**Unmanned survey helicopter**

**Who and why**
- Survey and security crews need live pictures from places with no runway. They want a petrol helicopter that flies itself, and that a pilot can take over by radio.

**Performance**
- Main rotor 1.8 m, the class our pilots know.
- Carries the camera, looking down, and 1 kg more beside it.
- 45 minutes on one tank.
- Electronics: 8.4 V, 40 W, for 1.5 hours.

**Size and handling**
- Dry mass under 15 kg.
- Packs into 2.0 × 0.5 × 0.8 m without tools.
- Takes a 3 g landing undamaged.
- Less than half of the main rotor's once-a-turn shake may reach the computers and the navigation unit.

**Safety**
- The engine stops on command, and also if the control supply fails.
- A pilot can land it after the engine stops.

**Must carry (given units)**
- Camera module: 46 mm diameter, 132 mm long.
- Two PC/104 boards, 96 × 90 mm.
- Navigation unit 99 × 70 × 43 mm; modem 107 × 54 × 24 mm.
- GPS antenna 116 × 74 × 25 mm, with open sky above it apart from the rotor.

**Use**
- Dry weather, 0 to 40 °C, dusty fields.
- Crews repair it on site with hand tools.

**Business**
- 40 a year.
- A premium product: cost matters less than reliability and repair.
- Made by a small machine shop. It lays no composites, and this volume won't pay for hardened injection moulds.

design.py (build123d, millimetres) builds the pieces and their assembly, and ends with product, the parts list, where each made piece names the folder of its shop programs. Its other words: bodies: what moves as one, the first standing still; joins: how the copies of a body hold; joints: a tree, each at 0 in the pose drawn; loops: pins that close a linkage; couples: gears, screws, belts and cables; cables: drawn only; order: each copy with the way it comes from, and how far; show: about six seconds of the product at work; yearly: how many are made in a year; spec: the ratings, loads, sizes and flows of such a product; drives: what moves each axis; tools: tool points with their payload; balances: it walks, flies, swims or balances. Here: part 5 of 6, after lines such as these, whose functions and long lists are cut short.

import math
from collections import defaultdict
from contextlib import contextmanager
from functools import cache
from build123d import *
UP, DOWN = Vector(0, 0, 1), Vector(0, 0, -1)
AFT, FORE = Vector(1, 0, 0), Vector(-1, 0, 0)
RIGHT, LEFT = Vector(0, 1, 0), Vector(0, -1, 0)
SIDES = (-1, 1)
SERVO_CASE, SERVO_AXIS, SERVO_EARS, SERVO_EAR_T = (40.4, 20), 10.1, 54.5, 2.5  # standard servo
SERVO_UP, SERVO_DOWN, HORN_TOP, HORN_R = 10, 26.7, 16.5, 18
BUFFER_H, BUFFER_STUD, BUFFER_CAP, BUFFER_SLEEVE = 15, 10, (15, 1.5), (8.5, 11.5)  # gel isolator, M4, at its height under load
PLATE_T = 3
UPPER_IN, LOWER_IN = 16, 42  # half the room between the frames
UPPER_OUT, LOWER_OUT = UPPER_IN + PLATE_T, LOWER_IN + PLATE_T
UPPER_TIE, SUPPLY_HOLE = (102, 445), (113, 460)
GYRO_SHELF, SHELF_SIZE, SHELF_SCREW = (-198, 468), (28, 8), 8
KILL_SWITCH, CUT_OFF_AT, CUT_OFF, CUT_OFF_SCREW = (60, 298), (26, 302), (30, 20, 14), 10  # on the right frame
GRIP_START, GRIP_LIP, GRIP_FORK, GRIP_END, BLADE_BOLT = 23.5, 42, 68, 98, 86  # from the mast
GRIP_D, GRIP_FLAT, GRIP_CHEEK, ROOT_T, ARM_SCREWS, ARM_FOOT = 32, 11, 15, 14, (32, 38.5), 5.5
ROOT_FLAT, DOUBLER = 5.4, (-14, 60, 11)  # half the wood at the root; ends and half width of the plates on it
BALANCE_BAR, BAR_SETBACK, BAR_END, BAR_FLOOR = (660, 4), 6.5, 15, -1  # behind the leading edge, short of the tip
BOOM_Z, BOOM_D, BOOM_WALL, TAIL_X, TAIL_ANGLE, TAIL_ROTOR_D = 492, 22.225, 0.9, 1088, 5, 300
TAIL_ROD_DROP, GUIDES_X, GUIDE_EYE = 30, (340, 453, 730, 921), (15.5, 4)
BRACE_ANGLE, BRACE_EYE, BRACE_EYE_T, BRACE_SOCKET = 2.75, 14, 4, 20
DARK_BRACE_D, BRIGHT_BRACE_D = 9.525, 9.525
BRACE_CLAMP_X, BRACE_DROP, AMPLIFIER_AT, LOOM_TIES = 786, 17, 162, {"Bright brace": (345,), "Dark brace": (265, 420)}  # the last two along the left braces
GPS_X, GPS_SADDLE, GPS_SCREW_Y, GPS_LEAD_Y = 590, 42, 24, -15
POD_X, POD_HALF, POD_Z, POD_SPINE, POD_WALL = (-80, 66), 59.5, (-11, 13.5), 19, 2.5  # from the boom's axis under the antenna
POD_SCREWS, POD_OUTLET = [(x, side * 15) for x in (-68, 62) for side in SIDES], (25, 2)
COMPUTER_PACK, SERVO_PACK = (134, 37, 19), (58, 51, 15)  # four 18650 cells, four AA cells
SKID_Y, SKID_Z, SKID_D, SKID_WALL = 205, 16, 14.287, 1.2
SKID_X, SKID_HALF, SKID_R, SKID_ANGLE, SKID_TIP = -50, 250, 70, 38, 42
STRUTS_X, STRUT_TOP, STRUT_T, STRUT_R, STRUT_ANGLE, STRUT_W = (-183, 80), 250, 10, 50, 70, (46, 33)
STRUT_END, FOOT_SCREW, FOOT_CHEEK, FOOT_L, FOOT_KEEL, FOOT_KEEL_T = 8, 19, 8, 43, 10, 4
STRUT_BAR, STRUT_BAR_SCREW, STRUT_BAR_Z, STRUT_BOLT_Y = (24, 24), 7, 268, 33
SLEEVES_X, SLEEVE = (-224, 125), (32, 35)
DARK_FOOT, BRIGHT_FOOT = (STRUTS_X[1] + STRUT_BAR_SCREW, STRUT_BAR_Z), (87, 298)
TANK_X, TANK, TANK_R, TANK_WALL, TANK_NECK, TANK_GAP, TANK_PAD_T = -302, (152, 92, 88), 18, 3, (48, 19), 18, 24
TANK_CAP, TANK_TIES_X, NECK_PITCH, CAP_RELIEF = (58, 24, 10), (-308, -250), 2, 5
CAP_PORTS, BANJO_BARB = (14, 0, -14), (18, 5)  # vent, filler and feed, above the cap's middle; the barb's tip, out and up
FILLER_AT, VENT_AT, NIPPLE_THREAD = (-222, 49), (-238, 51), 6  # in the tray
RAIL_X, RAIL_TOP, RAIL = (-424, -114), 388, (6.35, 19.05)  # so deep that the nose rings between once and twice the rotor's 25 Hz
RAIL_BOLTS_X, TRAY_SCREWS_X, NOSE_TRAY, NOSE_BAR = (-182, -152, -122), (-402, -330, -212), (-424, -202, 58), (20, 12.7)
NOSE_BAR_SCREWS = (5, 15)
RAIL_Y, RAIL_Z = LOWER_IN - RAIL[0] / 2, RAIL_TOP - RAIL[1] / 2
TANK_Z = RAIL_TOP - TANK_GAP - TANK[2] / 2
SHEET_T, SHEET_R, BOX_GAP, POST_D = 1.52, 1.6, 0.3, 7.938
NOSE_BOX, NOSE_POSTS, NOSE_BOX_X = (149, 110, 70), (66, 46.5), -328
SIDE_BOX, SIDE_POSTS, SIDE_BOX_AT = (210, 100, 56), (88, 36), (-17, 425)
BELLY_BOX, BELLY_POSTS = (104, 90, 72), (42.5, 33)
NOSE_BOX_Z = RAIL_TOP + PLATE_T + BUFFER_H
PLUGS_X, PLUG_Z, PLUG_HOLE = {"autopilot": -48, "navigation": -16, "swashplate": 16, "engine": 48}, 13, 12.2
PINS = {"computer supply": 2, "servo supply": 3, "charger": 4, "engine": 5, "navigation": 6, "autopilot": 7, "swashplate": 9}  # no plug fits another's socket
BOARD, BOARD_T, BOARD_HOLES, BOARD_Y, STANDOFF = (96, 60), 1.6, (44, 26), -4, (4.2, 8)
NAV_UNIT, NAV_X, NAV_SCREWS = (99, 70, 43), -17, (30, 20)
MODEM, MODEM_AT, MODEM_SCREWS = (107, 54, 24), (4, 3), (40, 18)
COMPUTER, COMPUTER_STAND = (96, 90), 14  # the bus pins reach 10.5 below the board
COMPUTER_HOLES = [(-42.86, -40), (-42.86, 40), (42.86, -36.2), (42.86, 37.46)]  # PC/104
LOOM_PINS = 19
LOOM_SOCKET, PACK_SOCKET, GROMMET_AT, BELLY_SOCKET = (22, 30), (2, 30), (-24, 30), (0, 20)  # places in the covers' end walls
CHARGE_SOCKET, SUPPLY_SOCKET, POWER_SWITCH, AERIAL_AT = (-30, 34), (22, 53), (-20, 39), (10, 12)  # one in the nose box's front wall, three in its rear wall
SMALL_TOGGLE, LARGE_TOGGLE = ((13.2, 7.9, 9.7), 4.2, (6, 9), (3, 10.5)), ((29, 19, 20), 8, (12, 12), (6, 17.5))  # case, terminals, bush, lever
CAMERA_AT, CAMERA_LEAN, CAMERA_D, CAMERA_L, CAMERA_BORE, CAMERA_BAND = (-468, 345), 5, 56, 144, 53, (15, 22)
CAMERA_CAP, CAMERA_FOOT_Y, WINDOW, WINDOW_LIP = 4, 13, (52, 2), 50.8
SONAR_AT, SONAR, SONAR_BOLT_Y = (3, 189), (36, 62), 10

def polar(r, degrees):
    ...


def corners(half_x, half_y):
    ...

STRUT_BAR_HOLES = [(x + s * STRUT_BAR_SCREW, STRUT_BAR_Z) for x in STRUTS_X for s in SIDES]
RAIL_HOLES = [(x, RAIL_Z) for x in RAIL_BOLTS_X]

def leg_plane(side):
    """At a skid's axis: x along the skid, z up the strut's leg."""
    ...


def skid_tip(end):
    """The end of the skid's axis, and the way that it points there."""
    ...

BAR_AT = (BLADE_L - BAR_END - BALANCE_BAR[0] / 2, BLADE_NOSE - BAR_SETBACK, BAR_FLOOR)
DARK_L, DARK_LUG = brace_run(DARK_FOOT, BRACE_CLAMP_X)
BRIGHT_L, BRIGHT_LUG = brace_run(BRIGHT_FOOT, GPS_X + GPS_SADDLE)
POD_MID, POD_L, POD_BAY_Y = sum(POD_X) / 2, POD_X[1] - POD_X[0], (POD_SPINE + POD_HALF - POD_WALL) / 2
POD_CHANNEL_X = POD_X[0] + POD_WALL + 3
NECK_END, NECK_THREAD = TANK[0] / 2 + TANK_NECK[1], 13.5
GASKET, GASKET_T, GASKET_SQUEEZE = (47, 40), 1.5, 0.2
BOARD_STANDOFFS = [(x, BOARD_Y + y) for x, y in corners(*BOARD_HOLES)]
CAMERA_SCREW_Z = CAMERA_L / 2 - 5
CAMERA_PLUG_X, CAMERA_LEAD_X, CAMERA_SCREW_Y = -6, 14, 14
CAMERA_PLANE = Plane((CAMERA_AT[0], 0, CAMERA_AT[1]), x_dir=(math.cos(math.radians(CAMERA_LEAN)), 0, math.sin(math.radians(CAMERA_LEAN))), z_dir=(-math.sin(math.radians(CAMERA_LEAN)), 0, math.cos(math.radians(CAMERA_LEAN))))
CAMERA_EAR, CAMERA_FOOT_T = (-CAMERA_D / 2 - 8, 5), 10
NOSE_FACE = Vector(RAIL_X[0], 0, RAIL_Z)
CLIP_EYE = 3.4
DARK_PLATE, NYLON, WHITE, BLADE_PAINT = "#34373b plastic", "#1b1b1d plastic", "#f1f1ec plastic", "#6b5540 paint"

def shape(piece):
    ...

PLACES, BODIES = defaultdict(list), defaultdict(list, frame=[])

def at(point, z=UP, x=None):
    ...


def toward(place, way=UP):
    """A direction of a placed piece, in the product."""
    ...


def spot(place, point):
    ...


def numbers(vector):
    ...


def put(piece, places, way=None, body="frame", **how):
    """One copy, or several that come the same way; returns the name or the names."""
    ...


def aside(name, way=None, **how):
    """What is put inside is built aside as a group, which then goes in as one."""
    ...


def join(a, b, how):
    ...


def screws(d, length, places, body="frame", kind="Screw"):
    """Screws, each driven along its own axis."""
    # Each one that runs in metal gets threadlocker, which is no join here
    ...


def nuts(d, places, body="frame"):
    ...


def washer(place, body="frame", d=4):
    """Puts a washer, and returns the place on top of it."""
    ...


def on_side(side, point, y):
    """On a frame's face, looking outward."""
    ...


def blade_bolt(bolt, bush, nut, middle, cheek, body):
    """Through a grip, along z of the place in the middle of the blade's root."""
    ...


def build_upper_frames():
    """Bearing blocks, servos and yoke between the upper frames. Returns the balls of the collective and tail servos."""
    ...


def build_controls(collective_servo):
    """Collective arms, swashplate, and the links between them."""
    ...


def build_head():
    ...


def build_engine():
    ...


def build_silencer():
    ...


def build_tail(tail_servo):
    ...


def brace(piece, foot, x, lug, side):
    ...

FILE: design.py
def build_braces_and_gear():
    put("Strut bar", [Pos(x, 0, STRUT_TOP) for x in STRUTS_X], DOWN)
    for side in SIDES:
        screws(4, 12, [on_side(side, point, LOWER_OUT) for point in STRUT_BAR_HOLES if point != DARK_FOOT], kind="Button screw")
        brace("Bright brace", BRIGHT_FOOT, GPS_X + GPS_SADDLE, BRIGHT_LUG, side)
        brace("Dark brace", DARK_FOOT, BRACE_CLAMP_X, DARK_LUG, side)
        screws(4, 16, [washer(on_side(side, foot, LOWER_OUT + BRACE_EYE_T)) for foot in (DARK_FOOT, BRIGHT_FOOT)], kind="Button screw")
        nuts(4, on_side(-side, BRIGHT_FOOT, -LOWER_IN))
    for x, half, length in ((BRACE_CLAMP_X, DARK_LUG + BRACE_EYE_T, 35), (GPS_X + GPS_SADDLE, BRIGHT_LUG + BRACE_EYE_T, 50), (GPS_X - GPS_SADDLE, BRIGHT_LUG, 45)):
        screws(4, length, washer(on_side(-1, (x, BOOM_Z - BRACE_DROP), half)))
        nuts(4, washer(on_side(1, (x, BOOM_Z - BRACE_DROP), half)))
    with aside("landing gear", DOWN):
        put("Strut", [Pos(x, 0, 0) for x in STRUTS_X])
        for side in SIDES:
            axis = Pos(SKID_X, side * SKID_Y, SKID_Z)
            with aside(f"{'left' if side < 0 else 'right'} skid", DOWN):
                skid = put("Skid", axis)
                for x in SLEEVES_X:
                    join(put("Skid sleeve", at((x - SLEEVE[1] / 2, side * SKID_Y, SKID_Z), AFT), along=skid), skid, "press")
                for end in SIDES:
                    tip, way = skid_tip(end)
                    join(put("Skid cap", axis * at(tip, way), way), skid, "press")
            for x in STRUTS_X:
                leg = Pos(x, 0, 0) * leg_plane(side).location
                for half in (leg, leg * Rot(0, 0, 180)):
                    put("Foot half", half, toward(half, RIGHT))
                screws(4, 25, washer(leg * at((0, FOOT_CHEEK, FOOT_SCREW), RIGHT)), kind="Button screw")
                nuts(4, washer(leg * at((0, -FOOT_CHEEK, FOOT_SCREW), LEFT)))
                screws(3, 14, leg * at((0, FOOT_KEEL_T, -FOOT_KEEL), RIGHT))
                nuts(3, leg * at((0, -FOOT_KEEL_T, -FOOT_KEEL), LEFT, AFT))
    screws(4, 20, [washer(at((STRUTS_X[1], side * STRUT_BOLT_Y, STRUT_TOP - STRUT_T), DOWN)) for side in SIDES])


def panel_socket(pins, place, d=12):
    """z of the place points out of the box."""
    put(f"Socket {pins} pole", place, toward(place))
    put(f"Panel nut M{d}", place * at((0, 0, -SHEET_T), DOWN), -toward(place), travel=12)


def elbow_plug(use, socket):
    put(f"Elbow plug {PINS[use]} pole", socket, toward(socket), travel=12)


def box_posts(piece, floor, posts):
    put(piece, [floor * Pos(x, y, SHEET_T) for x, y in corners(*posts)], toward(floor))


def cover_screws(top, posts):
    screws(4, 8, [top * at((x, y, 0), DOWN) for x, y in corners(*posts)], kind="Button screw")


def standoffs(piece, floor, points, base):
    for name in put(piece, [floor * Pos(x, y, 0) for x, y in points], -toward(floor)):
        join(name, base, "press")

def build_nose():
    nose = Pos(NOSE_BOX_X, 0, NOSE_BOX_Z)
    with aside("nose", FORE):
        put("Nose bar", Pos(NOSE_FACE))
        for side in SIDES:
            put("Nose rail", Pos(0, side * RAIL_Y, RAIL_Z), (0, side, 0))
            screws(3, 12, [on_side(side, (RAIL_X[0] + x, RAIL_Z), LOWER_IN) for x in NOSE_BAR_SCREWS], kind="Button screw")
        with aside("tray", UP):
            put("Nose tray", Pos(0, 0, RAIL_TOP))
            put("Buffer", [nose * Pos(x, y, -BUFFER_H) for x, y in corners(*NOSE_POSTS)], UP)
            nuts(4, [at((NOSE_BOX_X + x, y, RAIL_TOP), DOWN, AFT) for x, y in corners(*NOSE_POSTS)])
            filler = Pos(*FILLER_AT, RAIL_TOP + PLATE_T)
            nipple = put("Filler nipple", filler, UP)
            put("Thin nut M5", at((*FILLER_AT, RAIL_TOP), DOWN, AFT), DOWN)
            join(put("Filler cap", filler, UP), nipple, "press")
        screws(3, 10, [Pos(x, side * RAIL_Y, RAIL_TOP + PLATE_T) for x in TRAY_SCREWS_X for side in SIDES], kind="Button screw")
        put("Camera clamp", Pos(NOSE_FACE), FORE)
        screws(4, 20, [washer(Pos(NOSE_FACE) * at((-CAMERA_FOOT_T, side * CAMERA_FOOT_Y, 0), FORE)) for side in SIDES], kind="Button screw")
    for side in SIDES:
        screws(4, 10, [on_side(side, point, LOWER_OUT) for point in RAIL_HOLES], kind="Button screw")
    with aside("nose box", UP):
        standoffs("Standoff", nose, BOARD_STANDOFFS, put("Nose box", nose))
        sockets = {use: nose * at((x, -NOSE_BOX[1] / 2, PLUG_Z), LEFT, AFT) for use, x in PLUGS_X.items()}
        for use, socket in sockets.items():
            panel_socket(PINS[use], socket)
        put("Switch board", nose * Pos(0, BOARD_Y, STANDOFF[1]), UP)
        screws(3, 6, [nose * Pos(x, y, STANDOFF[1] + BOARD_T) for x, y in BOARD_STANDOFFS], kind="Button screw")
    box_posts("Nose box post", nose, NOSE_POSTS)
    lid = nose * at((0, 0, NOSE_BOX[2]), DOWN, AFT)
    with aside("nose box cover", UP, travel=130):
        cover = put("Nose box cover", lid)
        unit = nose * Pos(NAV_X, 0, NOSE_BOX[2])
        put("Navigation unit", unit, UP)
        screws(3, 8, [unit * at((x, y, -SHEET_T), DOWN) for x, y in corners(*NAV_SCREWS)], kind="Button screw")
        join(put("Receiver", lid * at((42, 0, SHEET_T), UP, RIGHT), DOWN), cover, "glue")  # foam tape
        wall = lambda side, point: lid * at((side * NOSE_BOX[0] / 2, *point), (side, 0, 0), DOWN)
        put("Power switch", wall(1, POWER_SWITCH), FORE)
        put("Panel nut M12", wall(1, POWER_SWITCH), AFT)
        panel_socket(PINS["servo supply"], wall(1, SUPPLY_SOCKET))
        panel_socket(PINS["charger"], wall(-1, CHARGE_SOCKET))
        put("Socket cap", wall(-1, CHARGE_SOCKET), FORE)
        put("Small grommet", wall(1, AERIAL_AT), AFT)
    cover_screws(lid, NOSE_POSTS)
    elbow_plug("servo supply", wall(1, SUPPLY_SOCKET) * Rot(0, 0, 110))
    for use, socket in sockets.items():
        elbow_plug(use, socket * Rot(0, 0, 55))


def build_avionics():
    belly = at((STRUTS_X[0], 0, STRUT_TOP - STRUT_T), DOWN, AFT)
    with aside("belly box", DOWN):
        put("Belly box", belly)
        box_posts("Belly box post", belly, BELLY_POSTS)
        cover_screws(belly, BELLY_POSTS)
    screws(4, 20, [belly * Pos(0, side * STRUT_BOLT_Y, SHEET_T) for side in SIDES], kind="Button screw")
    lid = belly * at((0, 0, BELLY_BOX[2]), DOWN, AFT)
    with aside("batteries", DOWN, travel=90):
        cover = put("Belly box cover", lid)
        panel_socket(PINS["servo supply"], socket := lid * at((-BELLY_BOX[0] / 2, *BELLY_SOCKET), FORE, UP))
        for pack in put("Servo battery", [lid * at((BELLY_BOX[0] / 2 - SHEET_T - SHEET_R - SERVO_PACK[1] / 2, side * 4, SHEET_T + SERVO_PACK[0] / 2), (0, side, 0), UP) for side in SIDES], UP):
            join(pack, cover, "glue")  # hook-and-loop tape, so that a pack can be changed
    cover_screws(lid, BELLY_POSTS)
    elbow_plug("servo supply", socket)

    side_box = at((SIDE_BOX_AT[0], -LOWER_OUT - BUFFER_H, SIDE_BOX_AT[1]), LEFT, AFT)
    with aside("side box", LEFT):
        standoffs("Tall standoff", side_box, COMPUTER_HOLES, base := put("Side box", side_box))
        put("Computer", side_box * Pos(0, 0, COMPUTER_STAND), LEFT)
        screws(3, 25, [side_box * Pos(x, y, COMPUTER_STAND + 18.6) for x, y in COMPUTER_HOLES])
    box_posts("Side box post", side_box, SIDE_POSTS)
    lid = side_box * at((0, 0, SIDE_BOX[2]), DOWN, AFT)
    with aside("side box cover", LEFT):
        put("Side box cover", lid)
        modem = side_box * Pos(*MODEM_AT, SIDE_BOX[2])
        put("Modem", modem, LEFT)
        screws(3, 8, [modem * at((x, y, -SHEET_T), DOWN) for x, y in corners(*MODEM_SCREWS)], kind="Button screw")
        panel_socket(LOOM_PINS, socket := lid * at((-SIDE_BOX[0] / 2, *LOOM_SOCKET), FORE, RIGHT), 20)
        panel_socket(PINS["computer supply"], supply := lid * at((SIDE_BOX[0] / 2, *PACK_SOCKET), AFT, UP))
        for side in SIDES:
            put("Grommet", lid * at((side * SIDE_BOX[0] / 2, *GROMMET_AT), (side, 0, 0)), (side, 0, 0))
    cover_screws(lid, SIDE_POSTS)
    put("Loom plug", socket, FORE)
    elbow_plug("computer supply", supply * Rot(0, 0, 35))
    for x in (-76, 78):
        join(put("Box tie", side_box * Pos(x, 0, 0), in_place="tied"), base, "tie")


def build_payload():
    tank = Pos(TANK_X, 0, TANK_Z)
    join(put("Tank pad", Pos(TANK_X, 0, RAIL_TOP - TANK_PAD_T), DOWN), "Nose tray-1", "glue")
    with aside("tank", path=[DOWN * 30, LEFT * 160]):
        name = put("Tank", tank)
        lid = tank * at((-NECK_END - GASKET_T * (1 - GASKET_SQUEEZE), 0, 0), FORE, UP)
        with aside("tank cap", FORE):
            put("Tank cap", lid)
            put("Tank gasket", lid * Pos(0, 0, -GASKET_T), AFT)
            *_, feed = put("Fuel banjo", [lid * Pos(x, 0, TANK_CAP[2]) * Rot(0, 0, 90) for x in CAP_PORTS], FORE)
            join(put("Fuel pickup", lid * at((CAP_PORTS[-1], 0, -1), DOWN), AFT), feed, "press")
    for x in TANK_TIES_X:
        tie = put("Tank tie", Pos(x, 0, TANK_Z), in_place="tied")
        for bound in (name, "Nose tray-1"):
            join(tie, bound, "tie")
    camera = CAMERA_PLANE.location
    top = camera * Pos(0, 0, CAMERA_L / 2)
    with aside("camera", -toward(camera)):
        housing = put("Camera housing", camera)
        join(put("Camera window", camera * Pos(0, 0, 4 - WINDOW[1] - CAMERA_L / 2), -toward(camera)), housing, "glue")
    with aside("camera module", toward(camera)):
        put("Camera cap", top)
        module = put("Camera", top, -toward(camera))
        screws(3, 8, [top * Pos(0, side * CAMERA_SCREW_Y, CAMERA_CAP) for side in SIDES], kind="Button screw")
    screws(3, 6, [camera * at((side * CAMERA_D / 2, 0, CAMERA_SCREW_Z), (side, 0, 0)) for side in SIDES], kind="Button screw")
    join(put("Video plug", top * Pos(CAMERA_PLUG_X, 0, CAMERA_CAP), toward(camera)), module, "press")
    ear = camera * Pos(CAMERA_EAR[0], 0, CAMERA_BAND[0])
    screws(3, 16, ear * on_side(-1, (0, 0), CAMERA_EAR[1]))
    nuts(3, ear * on_side(1, (0, 0), CAMERA_EAR[1]))
    join("Camera clamp-1", housing, "clamp")
    join(put("Tail gyro", Pos(GYRO_SHELF[0], 0, GYRO_SHELF[1]), UP), "Gyro shelf-1", "glue")  # foam tape
    floor, lid = (Pos(GPS_X, 0, BOOM_Z + z) for z in (POD_Z[0] + POD_WALL, POD_Z[1]))
    for pack in put("Computer battery", [floor * Pos(POD_X[1] - POD_WALL - 0.5 - COMPUTER_PACK[0] / 2, side * POD_BAY_Y, 0) for side in SIDES], UP):
        join(pack, "GPS saddle-1", "glue")  # hook-and-loop tape
    with aside("GPS antenna", UP):
        put("GPS plate", lid)
        put("GPS antenna", lid * Pos(0, 0, PLATE_T), UP)
        screws(3, 8, [lid * at((x, y, 0), DOWN) for x, y in corners(GPS_SADDLE, GPS_SCREW_Y)], kind="Button screw")
    put("Tapping screw", [lid * Pos(x, y, PLATE_T) for x, y in POD_SCREWS], UP, travel=11)


def build_blades(grips):
    for half, grip in grips.items():
        body, root = f"grip {half}", grip * at((0, BLADE_BOLT, 0), DOWN, RIGHT)
        with aside(f"blade {half}", toward(grip, RIGHT)):
            blade = put("Main blade", root, body=body)
            join(put("Balance bar", root * Pos(BAR_AT) * Pos(0, 0, BALANCE_BAR[1] / 2), toward(root), body), blade, "glue")
            for face in (root, root * Rot(180, 0, 0)):
                join(put("Root doubler", face * Pos(0, 0, ROOT_FLAT), toward(face), body), blade, "glue")
            join(put("Blade bush", root, toward(grip), body), blade, "glue")
        blade_bolt("Blade bolt", "Cheek bush", 5, grip * Pos(0, BLADE_BOLT, 0), GRIP_CHEEK, body)


_collective, _tail = build_upper_frames()
build_controls(_collective)
_grips = build_head()
build_engine()
build_tail(_tail)
build_braces_and_gear()
build_silencer()
build_nose()
build_avionics()
build_payload()
build_blades(_grips)

# ---------------------------------------------------------------- cables

def lead(piece, number, point, way, body="frame"):
    """Where a lead leaves a copy, and the way that it points there."""
    place = PLACES[piece][number - 1]
    return body, spot(place, point), toward(place, way)


def cable(d, finish, start, *through, end=None):
    """A smooth run from one lead to another, through points on the frame."""
    points = [start[1], *map(Vector, through)] + ([end[1]] if end else [])
    runs = [(b - a).normalized() for a, b in zip(points, points[1:])]
    ways = [start[2]] + [(a + b).normalized() for a, b in zip(runs, runs[1:])] + [-end[2] if end else runs[-1]]
    bodies = [start[0]] + ["frame"] * len(through) + ([end[0]] if end else [])
    return {"d": d, "finish": finish, "through": [[body, numbers(point), numbers(way)] for body, point, way in zip(bodies, points, ways)]}


def plug_lead(use, number=1):
    return lead(f"Elbow plug {PINS[use]} pole", number, (20, 0, 15), AFT)


def socket_pins(use, number=1):
    return lead(f"Socket {PINS[use]} pole", number, (0, 0, -10), DOWN)


def pack_lead(number, y, z, way=FORE):
    return lead("Computer battery", number, (-COMPUTER_PACK[0] / 2, y, z), way)


def servo_lead(number, body="frame"):
    return lead("Servo case", number, (SERVO_AXIS, 0, 4 - SERVO_DOWN), AFT, body)


def loom_lead(across, up):
    return lead("Loom plug", 1, (up, across, 50), UP)


def computer_lead(side, y):
    return lead("Computer", 1, (side * COMPUTER[0] / 2, y, 17.8), (side, 0, 0))


def switch_lead(way, pole):
    """A terminal of the power switch: way 0 is common, 1 on, -1 charge."""
    return lead("Power switch", 1, (9.5 * way, 5 * pole, -LARGE_TOGGLE[0][2] - LARGE_TOGGLE[1] - SHEET_T), DOWN)


def banjo_barb(number):
    return lead("Fuel banjo", number, (BANJO_BARB[0], 0, BANJO_BARB[1]), AFT)


def clips(first, across=0):
    """The way aft through a pair of cable clips."""
    return [spot(place, (x, across, CLIP_EYE)) for place in PLACES["Cable clip"][first - 1:first + 1] for x in (-4, 4)]


def tied(number, across):
    return spot(PLACES["Loom tie"][number - 1], (0, across, -DARK_BRACE_D / 2 - 2))


def board_lead(x, y):
    return lead("Switch board", 1, (x, y, BOARD_T), UP)


SHEATH, RED, HOSE = "black rubber", "#b3202c plastic", "#c9c49a plastic"  # the hoses are FKM; the wire that binds each on its barb is left out
SERVO_PLUG, ENGINE_PLUG = plug_lead("swashplate"), plug_lead("engine")

# Supply rails
#   4.8 V, 4 A, 10 A peak: two fused NiMH packs in the belly box, each through the 3-pole plugs, a pole of the power switch and a 5 A fuse on the switch board;
#     feeds servos, gyro, receiver and the ignition cut-off. Switched off, the packs lie on the charge socket.
#     The plugs' third pin is their common minus, which runs unswitched to J1, J2 and the charge socket.
#   8.4 V, 5 A: two lithium-ion packs under the GPS antenna, each with its protection board, switched and charged at their 2-pole plug on the side box;
#     feeds computers, modem, navigation unit and camera.
#   5 V, 0.3 A: the computers' converter; feeds sonar, speed sensor, GPS amplifier and antenna.
# Drives and inputs
#   Collective, pitch and roll servo, 2 A peak each: switch board J5 to J7, third plug, one lead each.
#   Tail servo: J8, fourth plug, through the tail gyro. Throttle servo: J9, fourth plug.
#   Engine: it runs on its own magneto, and stops, taking the drive off both rotors, when that is earthed. The kill switch on the right frame does so
#     by a pair of its own, with no plug. So does the cut-off relay beside it, unless J10 holds it open through the fourth plug: a lost plug, lead or supply,
#     or the pilot's stop channel, stops the engine. The magneto's 300 V stay in the engine bay.
#   Receiver: J3. Autopilot: J4, first plug, loom plug. Navigation unit: second plug, front grommet.
#   Camera, video, sonar and speed sensor: loom plug. GPS: amplifier, rear grommet. Modem: front grommet; its aerial, rear grommet.
CABLES = [
    # camera
    cable(4, SHEATH, lead("Video plug", 1, (0, 0, 42), UP), (-478, 0, 476), (-463, -1, 479), (-444, -4, 465), (-431, -16, 415), (-434, -32, 378), (-427, -52, 350), (-409, -70, 362), (-399, -82, 394), (-380, -87, 415), (-310, -87, 420), (-250, -86, 418), (-205, -90, 406), end=loom_lead(-5, 2)),
    cable(3.5, SHEATH, lead("Camera", 1, (CAMERA_LEAD_X, 0, 0), UP), (-457, -4, 432), (-446, -17, 433), (-440, -27, 412), (-440, -36, 380), (-431, -58, 349), (-410, -76, 358), (-398, -88, 390), (-378, -92, 411), (-310, -92, 415), (-250, -92, 412), (-205, -93, 401), end=loom_lead(-7, -3)),
    # autopilot link, navigation unit and the two supplies
    cable(6, SHEATH, plug_lead("autopilot"), (-343, -75, 447), (-310, -82, 439), (-270, -80, 428), (-215, -82, 415), end=loom_lead(2, 5)),
    cable(6, SHEATH, plug_lead("navigation"), (-314, -70, 446), (-275, -75, 440), (-225, -74, 429), (-185, -76, 432), (-150, -84, 448), (-121, -85, 451), end=computer_lead(-1, 26)),
    cable(8, SHEATH, plug_lead("servo supply", 2), (-252, -14, 246), (-257, -50, 284), (-254, -67, 340), (-247, -71, 376), (-241, -62, 402), end=plug_lead("servo supply")),
    cable(4.5, SHEATH, plug_lead("computer supply"), (108, -49, 450), *[(SUPPLY_HOLE[0], y, SUPPLY_HOLE[1]) for y in (-22, 0, 20)], (119, 35, 462), (136, 41, 468), (170, 32, 483), (220, 19, 495), *[(x + end * 8, GUIDE_EYE[0], BOOM_Z + GUIDE_EYE[1]) for x in GUIDES_X[:2] for end in SIDES], (GPS_X + POD_X[0] - 6, POD_OUTLET[0], BOOM_Z + POD_OUTLET[1]), end=pack_lead(2, POD_OUTLET[0] - POD_BAY_Y, POD_OUTLET[1] - POD_Z[0] - POD_WALL)),
    # servos
    cable(3, SHEATH, SERVO_PLUG, (-286, -66, 447), (-252, -62, 446), (-232, -30, 446), (-218, -8, 452), (-185, -4, 454), (-150, -6, 461), (-123, -5, 464), (-114.5, -5, 460.5), (-111, -5, 452), (-114.5, -4, 443.5), (-123, -4, 440), end=servo_lead(2)),
    cable(3, SHEATH, SERVO_PLUG, (-286, -64, 449), (-250, -58, 451), (-234, -10, 450), (-215, 34, 446), (-170, 54, 445), (-110, 56, 447), (-72, 51, 446), (-60, 49, 450), (-56, 47, 460), (-62, 45, 470), end=servo_lead(1)),
    cable(3, SHEATH, servo_lead(4, "collective arms"), (-172, -9, 492), (-180, -30, 490), (-200, -46, 465), (-245, -62, 452), (-285, -68, 450), end=SERVO_PLUG),
    cable(3, SHEATH, ENGINE_PLUG, (-254, -64, 445), (-240, -42, 458), (-231, -16, 474), end=lead("Tail gyro", 1, (-13.5, -5, 10), FORE)),
    cable(3, SHEATH, lead("Tail gyro", 1, (0, -13.5, 8), LEFT), (-192, -28, 472), (-165, -33, 456), (-105, -28, 450), *clips(1), (71, -28, 450), (110, -48, 432), (150, -53, 419), (174, -50, 419), (183, -48, 425), (185, -47, 433), (180, -45, 441), end=servo_lead(3)),
    cable(3, SHEATH, ENGINE_PLUG, (-252, -65, 445), (-232, -46, 438), (-224, -12, 413), (-219, 16, 400), (-200, 33, 398), (-150, 37, 399), *clips(5), (30, 32, 390), (46, 24, 360), end=servo_lead(5)),
    # engine stop, rotor speed, height
    cable(3, RED, ENGINE_PLUG, (-252, -72, 441), (-226, -68, 415), (-207, -57, 380), (-208, -44, 340), (-204, -30, 305), (-175, -10, 293), (-135, 24, 291), (-95, 36, 292), (-20, 36, 293), end=lead("Ignition cut-off", 1, (-CUT_OFF[0] / 2, 0, CUT_OFF[2] / 2), FORE)),
    cable(3, SHEATH, lead("Ignition cut-off", 1, (0, 0, CUT_OFF[2]), UP), (21, 16, 299), (6, 11, 294), end=lead("Engine", 1, (31, 10, 6), AFT)),
    cable(3, SHEATH, lead("Kill switch", 1, (0, 0, -SMALL_TOGGLE[0][2] - SMALL_TOGGLE[1] - SHEET_T), DOWN), (53, 11, 296), (30, 3, 293), end=lead("Engine", 1, (31, 4, 6), AFT)),
    cable(2.5, SHEATH, lead("Speed sensor", 1, (-10, 0, -14), FORE), (-100, 4, 453), (-140, 5, 455), (-210, 4, 454), (-228, -14, 440), (-224, -52, 424), (-204, -78, 412), end=loom_lead(7, 3)),
    cable(3, RED, lead("Sonar", 1, (-SONAR[0] / 2, 0, -50), FORE), (-34, -8, 141), (-30, -24, 148), (6, -27, 169), (28, -25, 202), (38, -30, 240), (27, -37, 261), *clips(3, 1.7)[::-1], (-152, -33, 266), (-168, -18, 265), (-198, -14, 266), (-219, -36, 268), (-218, -52, 300), (-208, -58, 352), (-200, -76, 390), end=loom_lead(0, -7)),
    cable(3, RED, lead("Sonar", 1, (-SONAR[0] / 2, 0, -44), FORE), (-29, -9, 148), (-20, -24, 158), (12, -30, 166), (22, -28, 200), (43, -28, 240), (31, -36, 264), *clips(3, -1.7)[::-1], (-151, -32, 269), (-166, -14, 267), (-200, -9, 266), (-224, -34, 262), (-224, -54, 296), (-213, -60, 350), (-204, -80, 388), end=loom_lead(-4, -7)),
    # radio and GPS
    cable(2.5, SHEATH, lead("Modem", 1, (-MODEM[0] / 2, 6, 7), FORE), (-95, -121, 443), (-124, -119, 451), (-138, -105, 451), (-134, -92, 448), (-121, -89, 447), end=computer_lead(-1, 20)),
    cable(2.5, SHEATH, lead("Modem", 1, (-MODEM[0] / 2, -11, 7), FORE), (-95, -121, 428), (-124, -119, 438), (-139, -103, 442), (-135, -89, 445), (-121, -86, 445.5), end=computer_lead(-1, 16)),
    cable(4, SHEATH, computer_lead(1, 26), (88, -87, 451), (108, -80, 446), (150, -68, 398), (182, -58, 342), (198, -49, 325), end=lead("GPS amplifier", 1, (15, 0, -21), DOWN)),
    cable(4, SHEATH, lead("GPS amplifier", 1, (15, 0, 21), UP), (295, -38, 340), tied(2, -2), (375, -33, 364), (405, -36, 383), (452, -31, 389), tied(3, -2), (522, -28, 408), (562, -33, 421), (583, -31, 438), (GPS_X, -17, 452), (GPS_X, GPS_LEAD_Y, 478), end=lead("GPS antenna", 1, (0, GPS_LEAD_Y, 0), DOWN)),
    cable(3.5, SHEATH, lead("Modem", 1, (0, 0, 0), DOWN), (-8, -106, 429), (10, -100, 434), (60, -88, 446), (88, -84, 447), (108, -76, 442), (156, -61, 394), (205, -53, 335), (260, -50, 325), (305, -42, 339), tied(2, 2), (415, -35, 371), tied(3, 2), (512, -33, 396), (530, -38, 383), (548, -37, 367), (579, -36, 362), (621, -33, 383), (649, -29, 426), (689, -25, 453), (736, -23, 486), (767, -26, 511), (780, -18, 519), (784.5, -5, 521), (784.5, 5, 521), (784.5, 13, 519.5), (785, 20, 514), (785, 23, 503), (784, 23, 465), (779, 21, 398), (779, 20, 332)),
    cable(1.2, WHITE, lead("Receiver", 1, (AERIAL_AT[0], -17, AERIAL_AT[1] - SHEET_T), LEFT), PLACES["Small grommet"][0].position, (-243, -15, 461), (-238, -48, 435), (-234, -64, 388), (-234, -62, 290), (-233, -58, 200), (-221, -58, 135), (-203, -58, 80), (-190, -58, 20)),  # in flight it trails below the skids
    # fuel: vent, with a riser in the tank and a crook above the tray; filler; feed
    cable(5.5, HOSE, lead("Fuel banjo", 1, (0, 0, -TANK_CAP[2] - 8), DOWN), (-370, 0, 341), (-352, 0, 350), (-340, 0, 362)),
    cable(5.5, HOSE, banjo_barb(1), (-406, 44, 341), (-385, 52, 341), (-265, 52, 341), (-246, 51, 348), (*VENT_AT, 367), (*VENT_AT, 380), (*VENT_AT, 392), (*VENT_AT, 404), (-231, 51, 421), (-214, 51, 428), (-197, 51, 421), (-190, 51, 404), (-190, 51, 395)),
    cable(5.5, HOSE, banjo_barb(2), (-406, 44, 329), (-385, 52, 330), (-275, 52, 331), (-250, 52, 335), (-230, 50, 348), end=lead("Filler nipple", 1, (0, 0, -NIPPLE_THREAD - 8), DOWN)),
    cable(5.5, HOSE, banjo_barb(3), (-406, 44, 315), (-385, 52, 319), (-300, 52, 321), (-200, 56, 326), end=lead("Carburettor", 1, (-24, 0, -9), FORE)),
    # inside the boxes
    cable(2.5, RED, socket_pins("servo supply"), (-282, -18, 430), (-298, -5, 436), (-297, 10, 437), end=switch_lead(0, -1)),
    cable(2.5, RED, socket_pins("servo supply"), (-284, -18, 432), (-303, -3, 438), (-301, 18, 438), end=switch_lead(0, 1)),
    cable(2.5, RED, switch_lead(1, -1), (-320, 12, 430), (-352, 15, 430), end=board_lead(-35, 22)),
    cable(2.5, RED, switch_lead(1, 1), (-320, 25, 429), (-341, 22, 428), end=board_lead(-24, 22)),
    cable(2.5, SHEATH, socket_pins("servo supply"), (-286, -20, 428), (-320, -4, 427), (-350, 10, 426), end=board_lead(-31, 22)),
    cable(2.5, SHEATH, socket_pins("servo supply"), (-286, -17, 426), (-318, 0, 425), (-340, 12, 425), end=board_lead(-20, 22)),
    cable(2.5, SHEATH, socket_pins("servo supply"), (-286, -22, 430), (-322, -8, 432), (-360, 14, 440), end=socket_pins("charger")),
    cable(3, RED, switch_lead(-1, 0), (-335, 24, 447), end=socket_pins("charger")),
    cable(3, SHEATH, lead("Receiver", 1, (10, 17, 12), RIGHT), (-322, 14, 455), end=board_lead(0, 24)),
    cable(3, SHEATH, socket_pins("autopilot"), (-372, -32, 428), (-345, -8, 441), (-312, 14, 438), end=board_lead(24, 24)),
    cable(3, SHEATH, socket_pins("navigation"), (-344, -30, 430), (-345, -6, 452), end=lead("Navigation unit", 1, (0, 0, 0), DOWN)),
    *[cable(2, SHEATH, socket_pins(use), (NOSE_BOX_X + PLUGS_X[use], -32, 430), (NOSE_BOX_X + (PLUGS_X[use] + x) / 2, -26, 440), end=board_lead(x, -24)) for use, plugs in (("swashplate", (-32.5, -19.5, -6.5)), ("engine", (6.5, 19.5))) for x in plugs],
    cable(1.5, RED, socket_pins("engine"), (-279, -33, 424), (-277, -25, 434), (-283, -20, 440), (-291, -23, 436), end=board_lead(34, -24)),
    cable(6, SHEATH, lead(f"Socket {LOOM_PINS} pole", 1, (0, 0, -10), DOWN), end=computer_lead(-1, -22)),
    cable(4, RED, socket_pins("computer supply"), end=computer_lead(1, -PACK_SOCKET[0])),
    *[cable(2.5, RED, socket_pins("servo supply", 2), end=lead("Servo battery", number, (0, side * SERVO_PACK[1] / 2, SERVO_PACK[2] / 2), (0, side, 0))) for number, side in ((1, 1), (2, -1))],
    cable(2.5, RED, pack_lead(1, 0, 16, polar(1, 110)), *[(GPS_X + POD_CHANNEL_X, side * POD_SPINE, BOOM_Z + POD_Z[1] - 1.3) for side in SIDES], end=pack_lead(2, 0, 16, polar(1, -110))),
]


def flying(seconds, rotor, **sticks):
    servos = {f"{name} servo": sticks.get(name, 0) for name in ("collective", "pitch", "roll", "tail", "throttle")}
    return {"move": {"rotor": rotor, "seesaw": 0, **servos}, "seconds": seconds, "steady": True}


if __name__ == "__main__":
    assembly = Compound(children=[
        PLACES["Upper frame right"][0] * shape("Upper frame right"),  # Upper frame right-1
        PLACES["Pinion block"][0] * shape("Pinion block"),  # Pinion block-1
        PLACES["Speed sensor"][0] * shape("Speed sensor"),  # Speed sensor-1
        PLACES["Front gearbox"][0] * shape("Front gearbox"),  # Front gearbox-1
        PLACES["Tail pinion"][0] * shape("Tail pinion"),  # Tail pinion-1
        PLACES["Front gearbox lid"][0] * shape("Front gearbox lid"),  # Front gearbox lid-1
        PLACES["Gyro shelf"][0] * shape("Gyro shelf"),  # Gyro shelf-1
        PLACES["Pitch yoke"][0] * shape("Pitch yoke"),  # Pitch yoke-1
        PLACES["Radius arm"][0] * shape("Radius arm"),  # Radius arm-1
        PLACES["Mast"][0] * shape("Mast"),  # Mast-1
        PLACES["Tail gear hub"][0] * shape("Tail gear hub"),  # Tail gear hub-1
        PLACES["Tail drive gear"][0] * shape("Tail drive gear"),  # Tail drive gear-1
        PLACES["Screw M3x20"][0] * shape("Screw M3x20"),  # Screw M3x20-1
        PLACES["Mast collar"][0] * shape("Mast collar"),  # Mast collar-1
        PLACES["Thrust washer"][0] * shape("Thrust washer"),  # Thrust washer-1
        PLACES["Freewheel hub"][0] * shape("Freewheel hub"),  # Freewheel hub-1
        PLACES["Main gear"][0] * shape("Main gear"),  # Main gear-1
        PLACES["Freewheel"][0] * shape("Freewheel"),  # Freewheel-1
        PLACES["Freewheel sleeve"][0] * shape("Freewheel sleeve"),  # Freewheel sleeve-1
        PLACES["Screw M4x25"][0] * shape("Screw M4x25"),  # Screw M4x25-1
        PLACES["Clutch bell"][0] * shape("Clutch bell"),  # Clutch bell-1
        PLACES["Clutch liner"][0] * shape("Clutch liner"),  # Clutch liner-1
        PLACES["Clutch pinion"][0] * shape("Clutch pinion"),  # Clutch pinion-1
        PLACES["Pitch rod"][0] * shape("Pitch rod"),  # Pitch rod-1
        PLACES["Upper frame left"][0] * shape("Upper frame left"),  # Upper frame left-1
        PLACES["Servo plate"][0] * shape("Servo plate"),  # Servo plate-1
        PLACES["Tray axle"][0] * shape("Tray axle"),  # Tray axle-1
        PLACES["Collective rod"][0] * shape("Collective rod"),  # Collective rod-1
        PLACES["Roll bellcrank"][0] * shape("Roll bellcrank"),  # Roll bellcrank-1
        PLACES["Roll rod"][0] * shape("Roll rod"),  # Roll rod-1
        PLACES["Swash outer ring"][0] * shape("Swash outer ring"),  # Swash outer ring-1
        PLACES["Bearing 6805 outer"][0] * shape("Bearing 6805 outer"),  # Bearing 6805 outer-1
        PLACES["Bearing 6805 inner"][0] * shape("Bearing 6805 inner"),  # Bearing 6805 inner-1
        PLACES["Swash inner ring"][0] * shape("Swash inner ring"),  # Swash inner ring-1
        PLACES["Swash race"][0] * shape("Swash race"),  # Swash race-1
        PLACES["Swash ball"][0] * shape("Swash ball"),  # Swash ball-1
        PLACES["Stud M2.5"][0] * shape("Stud M2.5"),  # Stud M2.5-1
        PLACES["Swash rod"][0] * shape("Swash rod"),  # Swash rod-1
        PLACES["Side rod"][0] * shape("Side rod"),  # Side rod-1
        PLACES["Washout base"][0] * shape("Washout base"),  # Washout base-1
        PLACES["Head hub"][0] * shape("Head hub"),  # Head hub-1
        PLACES["Seesaw"][0] * shape("Seesaw"),  # Seesaw-1
        PLACES["Screw M4x30"][0] * shape("Screw M4x30"),  # Screw M4x30-1
        PLACES["Flybar cage"][0] * shape("Flybar cage"),  # Flybar cage-1
        PLACES["Flybar"][0] * shape("Flybar"),  # Flybar-1
        PLACES["Spindle"][0] * shape("Spindle"),  # Spindle-1
        PLACES["Head button"][0] * shape("Head button"),  # Head button-1
        PLACES["Lower frame left"][0] * shape("Lower frame left"),  # Lower frame left-1
        PLACES["Engine"][0] * shape("Engine"),  # Engine-1
        PLACES["Crankshaft"][0] * shape("Crankshaft"),  # Crankshaft-1
        PLACES["Engine plate"][0] * shape("Engine plate"),  # Engine plate-1
        PLACES["Disc key"][0] * shape("Disc key"),  # Disc key-1
        PLACES["Starter disc"][0] * shape("Starter disc"),  # Starter disc-1
        PLACES["Lock nut M8"][0] * shape("Lock nut M8"),  # Lock nut M8-1
        PLACES["Fan"][0] * shape("Fan"),  # Fan-1
        PLACES["Fan shroud left"][0] * shape("Fan shroud left"),  # Fan shroud left-1
        PLACES["Fan shroud right"][0] * shape("Fan shroud right"),  # Fan shroud right-1
        PLACES["Carburettor"][0] * shape("Carburettor"),  # Carburettor-1
        PLACES["Throttle"][0] * shape("Throttle"),  # Throttle-1
        PLACES["Clutch"][0] * shape("Clutch"),  # Clutch-1
        PLACES["Sonar bracket"][0] * shape("Sonar bracket"),  # Sonar bracket-1
        PLACES["Sonar"][0] * shape("Sonar"),  # Sonar-1
        PLACES["Lower frame right"][0] * shape("Lower frame right"),  # Lower frame right-1
        PLACES["Kill switch"][0] * shape("Kill switch"),  # Kill switch-1
        PLACES["Panel nut M6"][0] * shape("Panel nut M6"),  # Panel nut M6-1
        PLACES["Ignition cut-off"][0] * shape("Ignition cut-off"),  # Ignition cut-off-1
        PLACES["Frame tie"][0] * shape("Frame tie"),  # Frame tie-1
        PLACES["Throttle rod"][0] * shape("Throttle rod"),  # Throttle rod-1
        PLACES["Air filter"][0] * shape("Air filter"),  # Air filter-1
        PLACES["Boom"][0] * shape("Boom"),  # Boom-1
        PLACES["GPS saddle"][0] * shape("GPS saddle"),  # GPS saddle-1
        PLACES["Brace clamp"][0] * shape("Brace clamp"),  # Brace clamp-1
        PLACES["Torque tube"][0] * shape("Torque tube"),  # Torque tube-1
        PLACES["Tail gearbox"][0] * shape("Tail gearbox"),  # Tail gearbox-1
        PLACES["Tail shaft"][0] * shape("Tail shaft"),  # Tail shaft-1
        PLACES["Gearbox cover"][0] * shape("Gearbox cover"),  # Gearbox cover-1
        PLACES["Bearing 696 outer"][0] * shape("Bearing 696 outer"),  # Bearing 696 outer-1
        PLACES["Bearing 696 inner"][0] * shape("Bearing 696 inner"),  # Bearing 696 inner-1
        PLACES["Fin"][0] * shape("Fin"),  # Fin-1
        PLACES["Slider sleeve"][0] * shape("Slider sleeve"),  # Slider sleeve-1
        PLACES["Slider ring"][0] * shape("Slider ring"),  # Slider ring-1
        PLACES["Tail yoke"][0] * shape("Tail yoke"),  # Tail yoke-1
        PLACES["Tail fork arm"][0] * shape("Tail fork arm"),  # Tail fork arm-1
        PLACES["Fork spacer"][0] * shape("Fork spacer"),  # Fork spacer-1
        PLACES["Tail bellcrank"][0] * shape("Tail bellcrank"),  # Tail bellcrank-1
        PLACES["Tail hub"][0] * shape("Tail hub"),  # Tail hub-1
        PLACES["Set screw M4x4"][0] * shape("Set screw M4x4"),  # Set screw M4x4-1
        PLACES["Tail rod"][0] * shape("Tail rod"),  # Tail rod-1
        PLACES["GPS amplifier"][0] * shape("GPS amplifier"),  # GPS amplifier-1
        PLACES["Screw M4x35"][0] * shape("Screw M4x35"),  # Screw M4x35-1
        PLACES["Screw M4x50"][0] * shape("Screw M4x50"),  # Screw M4x50-1
        PLACES["Screw M4x45"][0] * shape("Screw M4x45"),  # Screw M4x45-1
        PLACES["Exhaust gasket"][0] * shape("Exhaust gasket"),  # Exhaust gasket-1
        PLACES["Silencer stay"][0] * shape("Silencer stay"),  # Silencer stay-1
        PLACES["Silencer can"][0] * shape("Silencer can"),  # Silencer can-1
        PLACES["Silencer baffle"][0] * shape("Silencer baffle"),  # Silencer baffle-1
        PLACES["Silencer tail can"][0] * shape("Silencer tail can"),  # Silencer tail can-1
        PLACES["Silencer front cap"][0] * shape("Silencer front cap"),  # Silencer front cap-1
        PLACES["Silencer rear cap"][0] * shape("Silencer rear cap"),  # Silencer rear cap-1
        PLACES["Exhaust outlet"][0] * shape("Exhaust outlet"),  # Exhaust outlet-1
        PLACES["Exhaust header"][0] * shape("Exhaust header"),  # Exhaust header-1
        PLACES["Exhaust flange"][0] * shape("Exhaust flange"),  # Exhaust flange-1
        PLACES["Metal lock nut M5"][0] * shape("Metal lock nut M5"),  # Metal lock nut M5-1
        PLACES["Screw M5x14"][0] * shape("Screw M5x14"),  # Screw M5x14-1
        PLACES["Nose bar"][0] * shape("Nose bar"),  # Nose bar-1
        PLACES["Nose tray"][0] * shape("Nose tray"),  # Nose tray-1
        PLACES["Filler nipple"][0] * shape("Filler nipple"),  # Filler nipple-1
        PLACES["Thin nut M5"][0] * shape("Thin nut M5"),  # Thin nut M5-1
        PLACES["Filler cap"][0] * shape("Filler cap"),  # Filler cap-1
        PLACES["Camera clamp"][0] * shape("Camera clamp"),  # Camera clamp-1
        PLACES["Nose box"][0] * shape("Nose box"),  # Nose box-1
        PLACES["Socket 7 pole"][0] * shape("Socket 7 pole"),  # Socket 7 pole-1
        PLACES["Socket 6 pole"][0] * shape("Socket 6 pole"),  # Socket 6 pole-1
        PLACES["Socket 9 pole"][0] * shape("Socket 9 pole"),  # Socket 9 pole-1
        PLACES["Socket 5 pole"][0] * shape("Socket 5 pole"),  # Socket 5 pole-1
        PLACES["Switch board"][0] * shape("Switch board"),  # Switch board-1
        PLACES["Nose box cover"][0] * shape("Nose box cover"),  # Nose box cover-1
        PLACES["Navigation unit"][0] * shape("Navigation unit"),  # Navigation unit-1
        PLACES["Receiver"][0] * shape("Receiver"),  # Receiver-1
        PLACES["Power switch"][0] * shape("Power switch"),  # Power switch-1
        PLACES["Socket 4 pole"][0] * shape("Socket 4 pole"),  # Socket 4 pole-1
        PLACES["Socket cap"][0] * shape("Socket cap"),  # Socket cap-1
        PLACES["Small grommet"][0] * shape("Small grommet"),  # Small grommet-1
        PLACES["Elbow plug 7 pole"][0] * shape("Elbow plug 7 pole"),  # Elbow plug 7 pole-1
        PLACES["Elbow plug 6 pole"][0] * shape("Elbow plug 6 pole"),  # Elbow plug 6 pole-1
        PLACES["Elbow plug 9 pole"][0] * shape("Elbow plug 9 pole"),  # Elbow plug 9 pole-1
        PLACES["Elbow plug 5 pole"][0] * shape("Elbow plug 5 pole"),  # Elbow plug 5 pole-1
        PLACES["Belly box"][0] * shape("Belly box"),  # Belly box-1
        PLACES["Belly box cover"][0] * shape("Belly box cover"),  # Belly box cover-1
        PLACES["Side box"][0] * shape("Side box"),  # Side box-1
        PLACES["Computer"][0] * shape("Computer"),  # Computer-1
        PLACES["Side box cover"][0] * shape("Side box cover"),  # Side box cover-1
        PLACES["Modem"][0] * shape("Modem"),  # Modem-1
        PLACES["Socket 19 pole"][0] * shape("Socket 19 pole"),  # Socket 19 pole-1
        PLACES["Panel nut M20"][0] * shape("Panel nut M20"),  # Panel nut M20-1
        PLACES["Socket 2 pole"][0] * shape("Socket 2 pole"),  # Socket 2 pole-1
        PLACES["Loom plug"][0] * shape("Loom plug"),  # Loom plug-1
        PLACES["Elbow plug 2 pole"][0] * shape("Elbow plug 2 pole"),  # Elbow plug 2 pole-1
        PLACES["Tank pad"][0] * shape("Tank pad"),  # Tank pad-1
        PLACES["Tank"][0] * shape("Tank"),  # Tank-1
        PLACES["Tank cap"][0] * shape("Tank cap"),  # Tank cap-1
        PLACES["Tank gasket"][0] * shape("Tank gasket"),  # Tank gasket-1
        PLACES["Fuel pickup"][0] * shape("Fuel pickup"),  # Fuel pickup-1
        PLACES["Camera housing"][0] * shape("Camera housing"),  # Camera housing-1
        PLACES["Camera window"][0] * shape("Camera window"),  # Camera window-1
        PLACES["Camera cap"][0] * shape("Camera cap"),  # Camera cap-1
        PLACES["Camera"][0] * shape("Camera"),  # Camera-1
        PLACES["Video plug"][0] * shape("Video plug"),  # Video plug-1
        PLACES["Tail gyro"][0] * shape("Tail gyro"),  # Tail gyro-1
        PLACES["GPS plate"][0] * shape("GPS plate"),  # GPS plate-1
        PLACES["GPS antenna"][0] * shape("GPS antenna"),  # GPS antenna-1
        *[place * shape("Servo case") for place in PLACES["Servo case"]],  # Servo case
        *[place * shape("Servo output") for place in PLACES["Servo output"]],  # Servo output
        *[place * shape("Servo nut plate") for place in PLACES["Servo nut plate"]],  # Servo nut plate
        *[place * shape("Button screw M3x10") for place in PLACES["Button screw M3x10"]],  # Button screw M3x10
        *[place * shape("Servo horn") for place in PLACES["Servo horn"]],  # Servo horn
        *[place * shape("Button screw M3x5") for place in PLACES["Button screw M3x5"]],  # Button screw M3x5
        *[place * shape("Mast block") for place in PLACES["Mast block"]],  # Mast block
        *[place * shape("Bearing 6901 outer") for place in PLACES["Bearing 6901 outer"]],  # Bearing 6901 outer
        *[place * shape("Bearing 6901 inner") for place in PLACES["Bearing 6901 inner"]],  # Bearing 6901 inner
        *[place * shape("Dowel") for place in PLACES["Dowel"]],  # Dowel
        *[place * shape("Bearing 688 outer") for place in PLACES["Bearing 688 outer"]],  # Bearing 688 outer
        *[place * shape("Bearing 688 inner") for place in PLACES["Bearing 688 inner"]],  # Bearing 688 inner
        *[place * shape("Bearing 608 outer") for place in PLACES["Bearing 608 outer"]],  # Bearing 608 outer
        *[place * shape("Bearing 608 inner") for place in PLACES["Bearing 608 inner"]],  # Bearing 608 inner
        *[place * shape("Screw M3x6") for place in PLACES["Screw M3x6"]],  # Screw M3x6
        *[place * shape("Mitre gear") for place in PLACES["Mitre gear"]],  # Mitre gear
        *[place * shape("Set screw M3x3") for place in PLACES["Set screw M3x3"]],  # Set screw M3x3

        *[place * shape("Button screw M3x8") for place in PLACES["Button screw M3x8"]],  # Button screw M3x8
        *[place * shape("Frame spacer") for place in PLACES["Frame spacer"]],  # Frame spacer
        *[place * shape("Button screw M4x12") for place in PLACES["Button screw M4x12"]],  # Button screw M4x12
        *[place * shape("Stud M4") for place in PLACES["Stud M4"]],  # Stud M4
        *[place * shape("Frame sleeve") for place in PLACES["Frame sleeve"]],  # Frame sleeve
        *[place * shape("Pivot bush") for place in PLACES["Pivot bush"]],  # Pivot bush
        *[place * shape("Washer M3") for place in PLACES["Washer M3"]],  # Washer M3
        *[place * shape("Screw M3x12") for place in PLACES["Screw M3x12"]],  # Screw M3x12
        *[place * shape("Lock nut M3") for place in PLACES["Lock nut M3"]],  # Lock nut M3
        *[place * shape("Set screw M3x4") for place in PLACES["Set screw M3x4"]],  # Set screw M3x4
        *[place * shape("Button screw M3x12") for place in PLACES["Button screw M3x12"]],  # Button screw M3x12
        *[place * shape("Lock nut M4") for place in PLACES["Lock nut M4"]],  # Lock nut M4
        *[place * shape("Magnet") for place in PLACES["Magnet"]],  # Magnet
        *[place * shape("Washer M4") for place in PLACES["Washer M4"]],  # Washer M4
        *[place * shape("Button screw M4x8") for place in PLACES["Button screw M4x8"]],  # Button screw M4x8
        *[place * shape("Ball link") for place in PLACES["Ball link"]],  # Ball link
        *[place * shape("Link ball") for place in PLACES["Link ball"]],  # Link ball
        *[place * shape("Screw M2x12") for place in PLACES["Screw M2x12"]],  # Screw M2x12
        *[place * shape("Cable clip") for place in PLACES["Cable clip"]],  # Cable clip
        *[place * shape("Buffer post") for place in PLACES["Buffer post"]],  # Buffer post
        *[place * shape("Short buffer") for place in PLACES["Short buffer"]],  # Short buffer
        *[place * shape("Buffer") for place in PLACES["Buffer"]],  # Buffer
        *[place * shape("Collective arm") for place in PLACES["Collective arm"]],  # Collective arm
        *[place * shape("Screw M3x16") for place in PLACES["Screw M3x16"]],  # Screw M3x16
        *[place * shape("Race shim") for place in PLACES["Race shim"]],  # Race shim
        *[place * shape("Bearing MR83 outer") for place in PLACES["Bearing MR83 outer"]],  # Bearing MR83 outer
        *[place * shape("Bearing MR83 inner") for place in PLACES["Bearing MR83 inner"]],  # Bearing MR83 inner
        *[place * shape("Race spacer") for place in PLACES["Race spacer"]],  # Race spacer
        *[place * shape("Button screw M3x14") for place in PLACES["Button screw M3x14"]],  # Button screw M3x14
        *[place * shape("Washout arm") for place in PLACES["Washout arm"]],  # Washout arm
        *[place * shape("Hinged link") for place in PLACES["Hinged link"]],  # Hinged link
        *[place * shape("Hinged link ball") for place in PLACES["Hinged link ball"]],  # Hinged link ball
        *[place * shape("Link sleeve") for place in PLACES["Link sleeve"]],  # Link sleeve
        *[place * shape("Screw M2x16") for place in PLACES["Screw M2x16"]],  # Screw M2x16
        *[place * shape("Guide pin") for place in PLACES["Guide pin"]],  # Guide pin
        *[place * shape("Bearing 684 outer") for place in PLACES["Bearing 684 outer"]],  # Bearing 684 outer
        *[place * shape("Bearing 684 inner") for place in PLACES["Bearing 684 inner"]],  # Bearing 684 inner
        *[place * shape("Mixer post") for place in PLACES["Mixer post"]],  # Mixer post
        *[place * shape("Mixer") for place in PLACES["Mixer"]],  # Mixer
        *[place * shape("Pitch link") for place in PLACES["Pitch link"]],  # Pitch link
        *[place * shape("Mixer rod") for place in PLACES["Mixer rod"]],  # Mixer rod
        *[place * shape("Button screw M3x20") for place in PLACES["Button screw M3x20"]],  # Button screw M3x20
        *[place * shape("Flybar spacer") for place in PLACES["Flybar spacer"]],  # Flybar spacer
        *[place * shape("Thin nut M4") for place in PLACES["Thin nut M4"]],  # Thin nut M4
        *[place * shape("Paddle") for place in PLACES["Paddle"]],  # Paddle
        *[place * shape("Flybar rod") for place in PLACES["Flybar rod"]],  # Flybar rod
        *[place * shape("Damper") for place in PLACES["Damper"]],  # Damper
        *[place * shape("Damper spacer") for place in PLACES["Damper spacer"]],  # Damper spacer
        *[place * shape("Blade grip") for place in PLACES["Blade grip"]],  # Blade grip
        *[place * shape("Bearing 6800 outer") for place in PLACES["Bearing 6800 outer"]],  # Bearing 6800 outer
        *[place * shape("Bearing 6800 inner") for place in PLACES["Bearing 6800 inner"]],  # Bearing 6800 inner
        *[place * shape("Pitch arm") for place in PLACES["Pitch arm"]],  # Pitch arm
        *[place * shape("Screw M3x10") for place in PLACES["Screw M3x10"]],  # Screw M3x10
        *[place * shape("Thrust shim") for place in PLACES["Thrust shim"]],  # Thrust shim
        *[place * shape("Thrust race loose") for place in PLACES["Thrust race loose"]],  # Thrust race loose
        *[place * shape("Thrust balls") for place in PLACES["Thrust balls"]],  # Thrust balls
        *[place * shape("Thrust race tight") for place in PLACES["Thrust race tight"]],  # Thrust race tight
        *[place * shape("Spindle washer") for place in PLACES["Spindle washer"]],  # Spindle washer
        *[place * shape("Screw M6x12") for place in PLACES["Screw M6x12"]],  # Screw M6x12
        *[place * shape("Screw M5x20") for place in PLACES["Screw M5x20"]],  # Screw M5x20
        *[place * shape("Tapping screw") for place in PLACES["Tapping screw"]],  # Tapping screw
        *[place * shape("Screw M3x35") for place in PLACES["Screw M3x35"]],  # Screw M3x35
        *[place * shape("Button screw M4x16") for place in PLACES["Button screw M4x16"]],  # Button screw M4x16
        *[place * shape("Large washer M5") for place in PLACES["Large washer M5"]],  # Large washer M5
        *[place * shape("Screw M5x12") for place in PLACES["Screw M5x12"]],  # Screw M5x12
        *[place * shape("Screw M3x8") for place in PLACES["Screw M3x8"]],  # Screw M3x8
        *[place * shape("Screw M4x12") for place in PLACES["Screw M4x12"]],  # Screw M4x12
        *[place * shape("Rod guide") for place in PLACES["Rod guide"]],  # Rod guide
        *[place * shape("Tube plug") for place in PLACES["Tube plug"]],  # Tube plug
        *[place * shape("Bearing carrier") for place in PLACES["Bearing carrier"]],  # Bearing carrier
        *[place * shape("Carrier ring") for place in PLACES["Carrier ring"]],  # Carrier ring
        *[place * shape("Boom bush") for place in PLACES["Boom bush"]],  # Boom bush
        *[place * shape("Tube stub") for place in PLACES["Tube stub"]],  # Tube stub
        *[place * shape("Boom clamp") for place in PLACES["Boom clamp"]],  # Boom clamp
        *[place * shape("Screw M3x45") for place in PLACES["Screw M3x45"]],  # Screw M3x45
        *[place * shape("Bearing 685 outer") for place in PLACES["Bearing 685 outer"]],  # Bearing 685 outer
        *[place * shape("Bearing 685 inner") for place in PLACES["Bearing 685 inner"]],  # Bearing 685 inner
        *[place * shape("Button screw M3x30") for place in PLACES["Button screw M3x30"]],  # Button screw M3x30
        *[place * shape("Ball stud") for place in PLACES["Ball stud"]],  # Ball stud
        *[place * shape("Tail grip") for place in PLACES["Tail grip"]],  # Tail grip
        *[place * shape("Tail shim") for place in PLACES["Tail shim"]],  # Tail shim
        *[place * shape("Tail thrust race loose") for place in PLACES["Tail thrust race loose"]],  # Tail thrust race loose
        *[place * shape("Tail thrust race tight") for place in PLACES["Tail thrust race tight"]],  # Tail thrust race tight
        *[place * shape("Tail blade") for place in PLACES["Tail blade"]],  # Tail blade
        *[place * shape("Tail blade bush") for place in PLACES["Tail blade bush"]],  # Tail blade bush
        *[place * shape("Tail cheek bush") for place in PLACES["Tail cheek bush"]],  # Tail cheek bush
        *[place * shape("Tail blade bolt") for place in PLACES["Tail blade bolt"]],  # Tail blade bolt
        *[place * shape("Strut bar") for place in PLACES["Strut bar"]],  # Strut bar
        *[place * shape("Bright brace") for place in PLACES["Bright brace"]],  # Bright brace
        *[place * shape("Loom tie") for place in PLACES["Loom tie"]],  # Loom tie
        *[place * shape("Brace end") for place in PLACES["Brace end"]],  # Brace end
        *[place * shape("Dark brace") for place in PLACES["Dark brace"]],  # Dark brace
        *[place * shape("Strut") for place in PLACES["Strut"]],  # Strut
        *[place * shape("Skid") for place in PLACES["Skid"]],  # Skid
        *[place * shape("Skid sleeve") for place in PLACES["Skid sleeve"]],  # Skid sleeve
        *[place * shape("Skid cap") for place in PLACES["Skid cap"]],  # Skid cap
        *[place * shape("Foot half") for place in PLACES["Foot half"]],  # Foot half
        *[place * shape("Button screw M4x25") for place in PLACES["Button screw M4x25"]],  # Button screw M4x25
        *[place * shape("Screw M3x14") for place in PLACES["Screw M3x14"]],  # Screw M3x14
        *[place * shape("Screw M4x20") for place in PLACES["Screw M4x20"]],  # Screw M4x20
        *[place * shape("Silencer sleeve") for place in PLACES["Silencer sleeve"]],  # Silencer sleeve
        *[place * shape("Screw M5x80") for place in PLACES["Screw M5x80"]],  # Screw M5x80
        *[place * shape("Nose rail") for place in PLACES["Nose rail"]],  # Nose rail
        *[place * shape("Button screw M4x20") for place in PLACES["Button screw M4x20"]],  # Button screw M4x20
        *[place * shape("Button screw M4x10") for place in PLACES["Button screw M4x10"]],  # Button screw M4x10
        *[place * shape("Standoff") for place in PLACES["Standoff"]],  # Standoff
        *[place * shape("Panel nut M12") for place in PLACES["Panel nut M12"]],  # Panel nut M12
        *[place * shape("Button screw M3x6") for place in PLACES["Button screw M3x6"]],  # Button screw M3x6
        *[place * shape("Nose box post") for place in PLACES["Nose box post"]],  # Nose box post
        *[place * shape("Socket 3 pole") for place in PLACES["Socket 3 pole"]],  # Socket 3 pole
        *[place * shape("Elbow plug 3 pole") for place in PLACES["Elbow plug 3 pole"]],  # Elbow plug 3 pole
        *[place * shape("Belly box post") for place in PLACES["Belly box post"]],  # Belly box post
        *[place * shape("Servo battery") for place in PLACES["Servo battery"]],  # Servo battery
        *[place * shape("Tall standoff") for place in PLACES["Tall standoff"]],  # Tall standoff
        *[place * shape("Screw M3x25") for place in PLACES["Screw M3x25"]],  # Screw M3x25
        *[place * shape("Side box post") for place in PLACES["Side box post"]],  # Side box post
        *[place * shape("Grommet") for place in PLACES["Grommet"]],  # Grommet
        *[place * shape("Box tie") for place in PLACES["Box tie"]],  # Box tie
        *[place * shape("Fuel banjo") for place in PLACES["Fuel banjo"]],  # Fuel banjo
        *[place * shape("Tank tie") for place in PLACES["Tank tie"]],  # Tank tie
        *[place * shape("Computer battery") for place in PLACES["Computer battery"]],  # Computer battery
        *[place * shape("Main blade") for place in PLACES["Main blade"]],  # Main blade
        *[place * shape("Balance bar") for place in PLACES["Balance bar"]],  # Balance bar
        *[place * shape("Root doubler") for place in PLACES["Root doubler"]],  # Root doubler
        *[place * shape("Blade bush") for place in PLACES["Blade bush"]],  # Blade bush
        *[place * shape("Cheek bush") for place in PLACES["Cheek bush"]],  # Cheek bush
        *[place * shape("Blade bolt") for place in PLACES["Blade bolt"]],  # Blade bolt
        *[place * shape("Lock nut M5") for place in PLACES["Lock nut M5"]],  # Lock nut M5
    ])
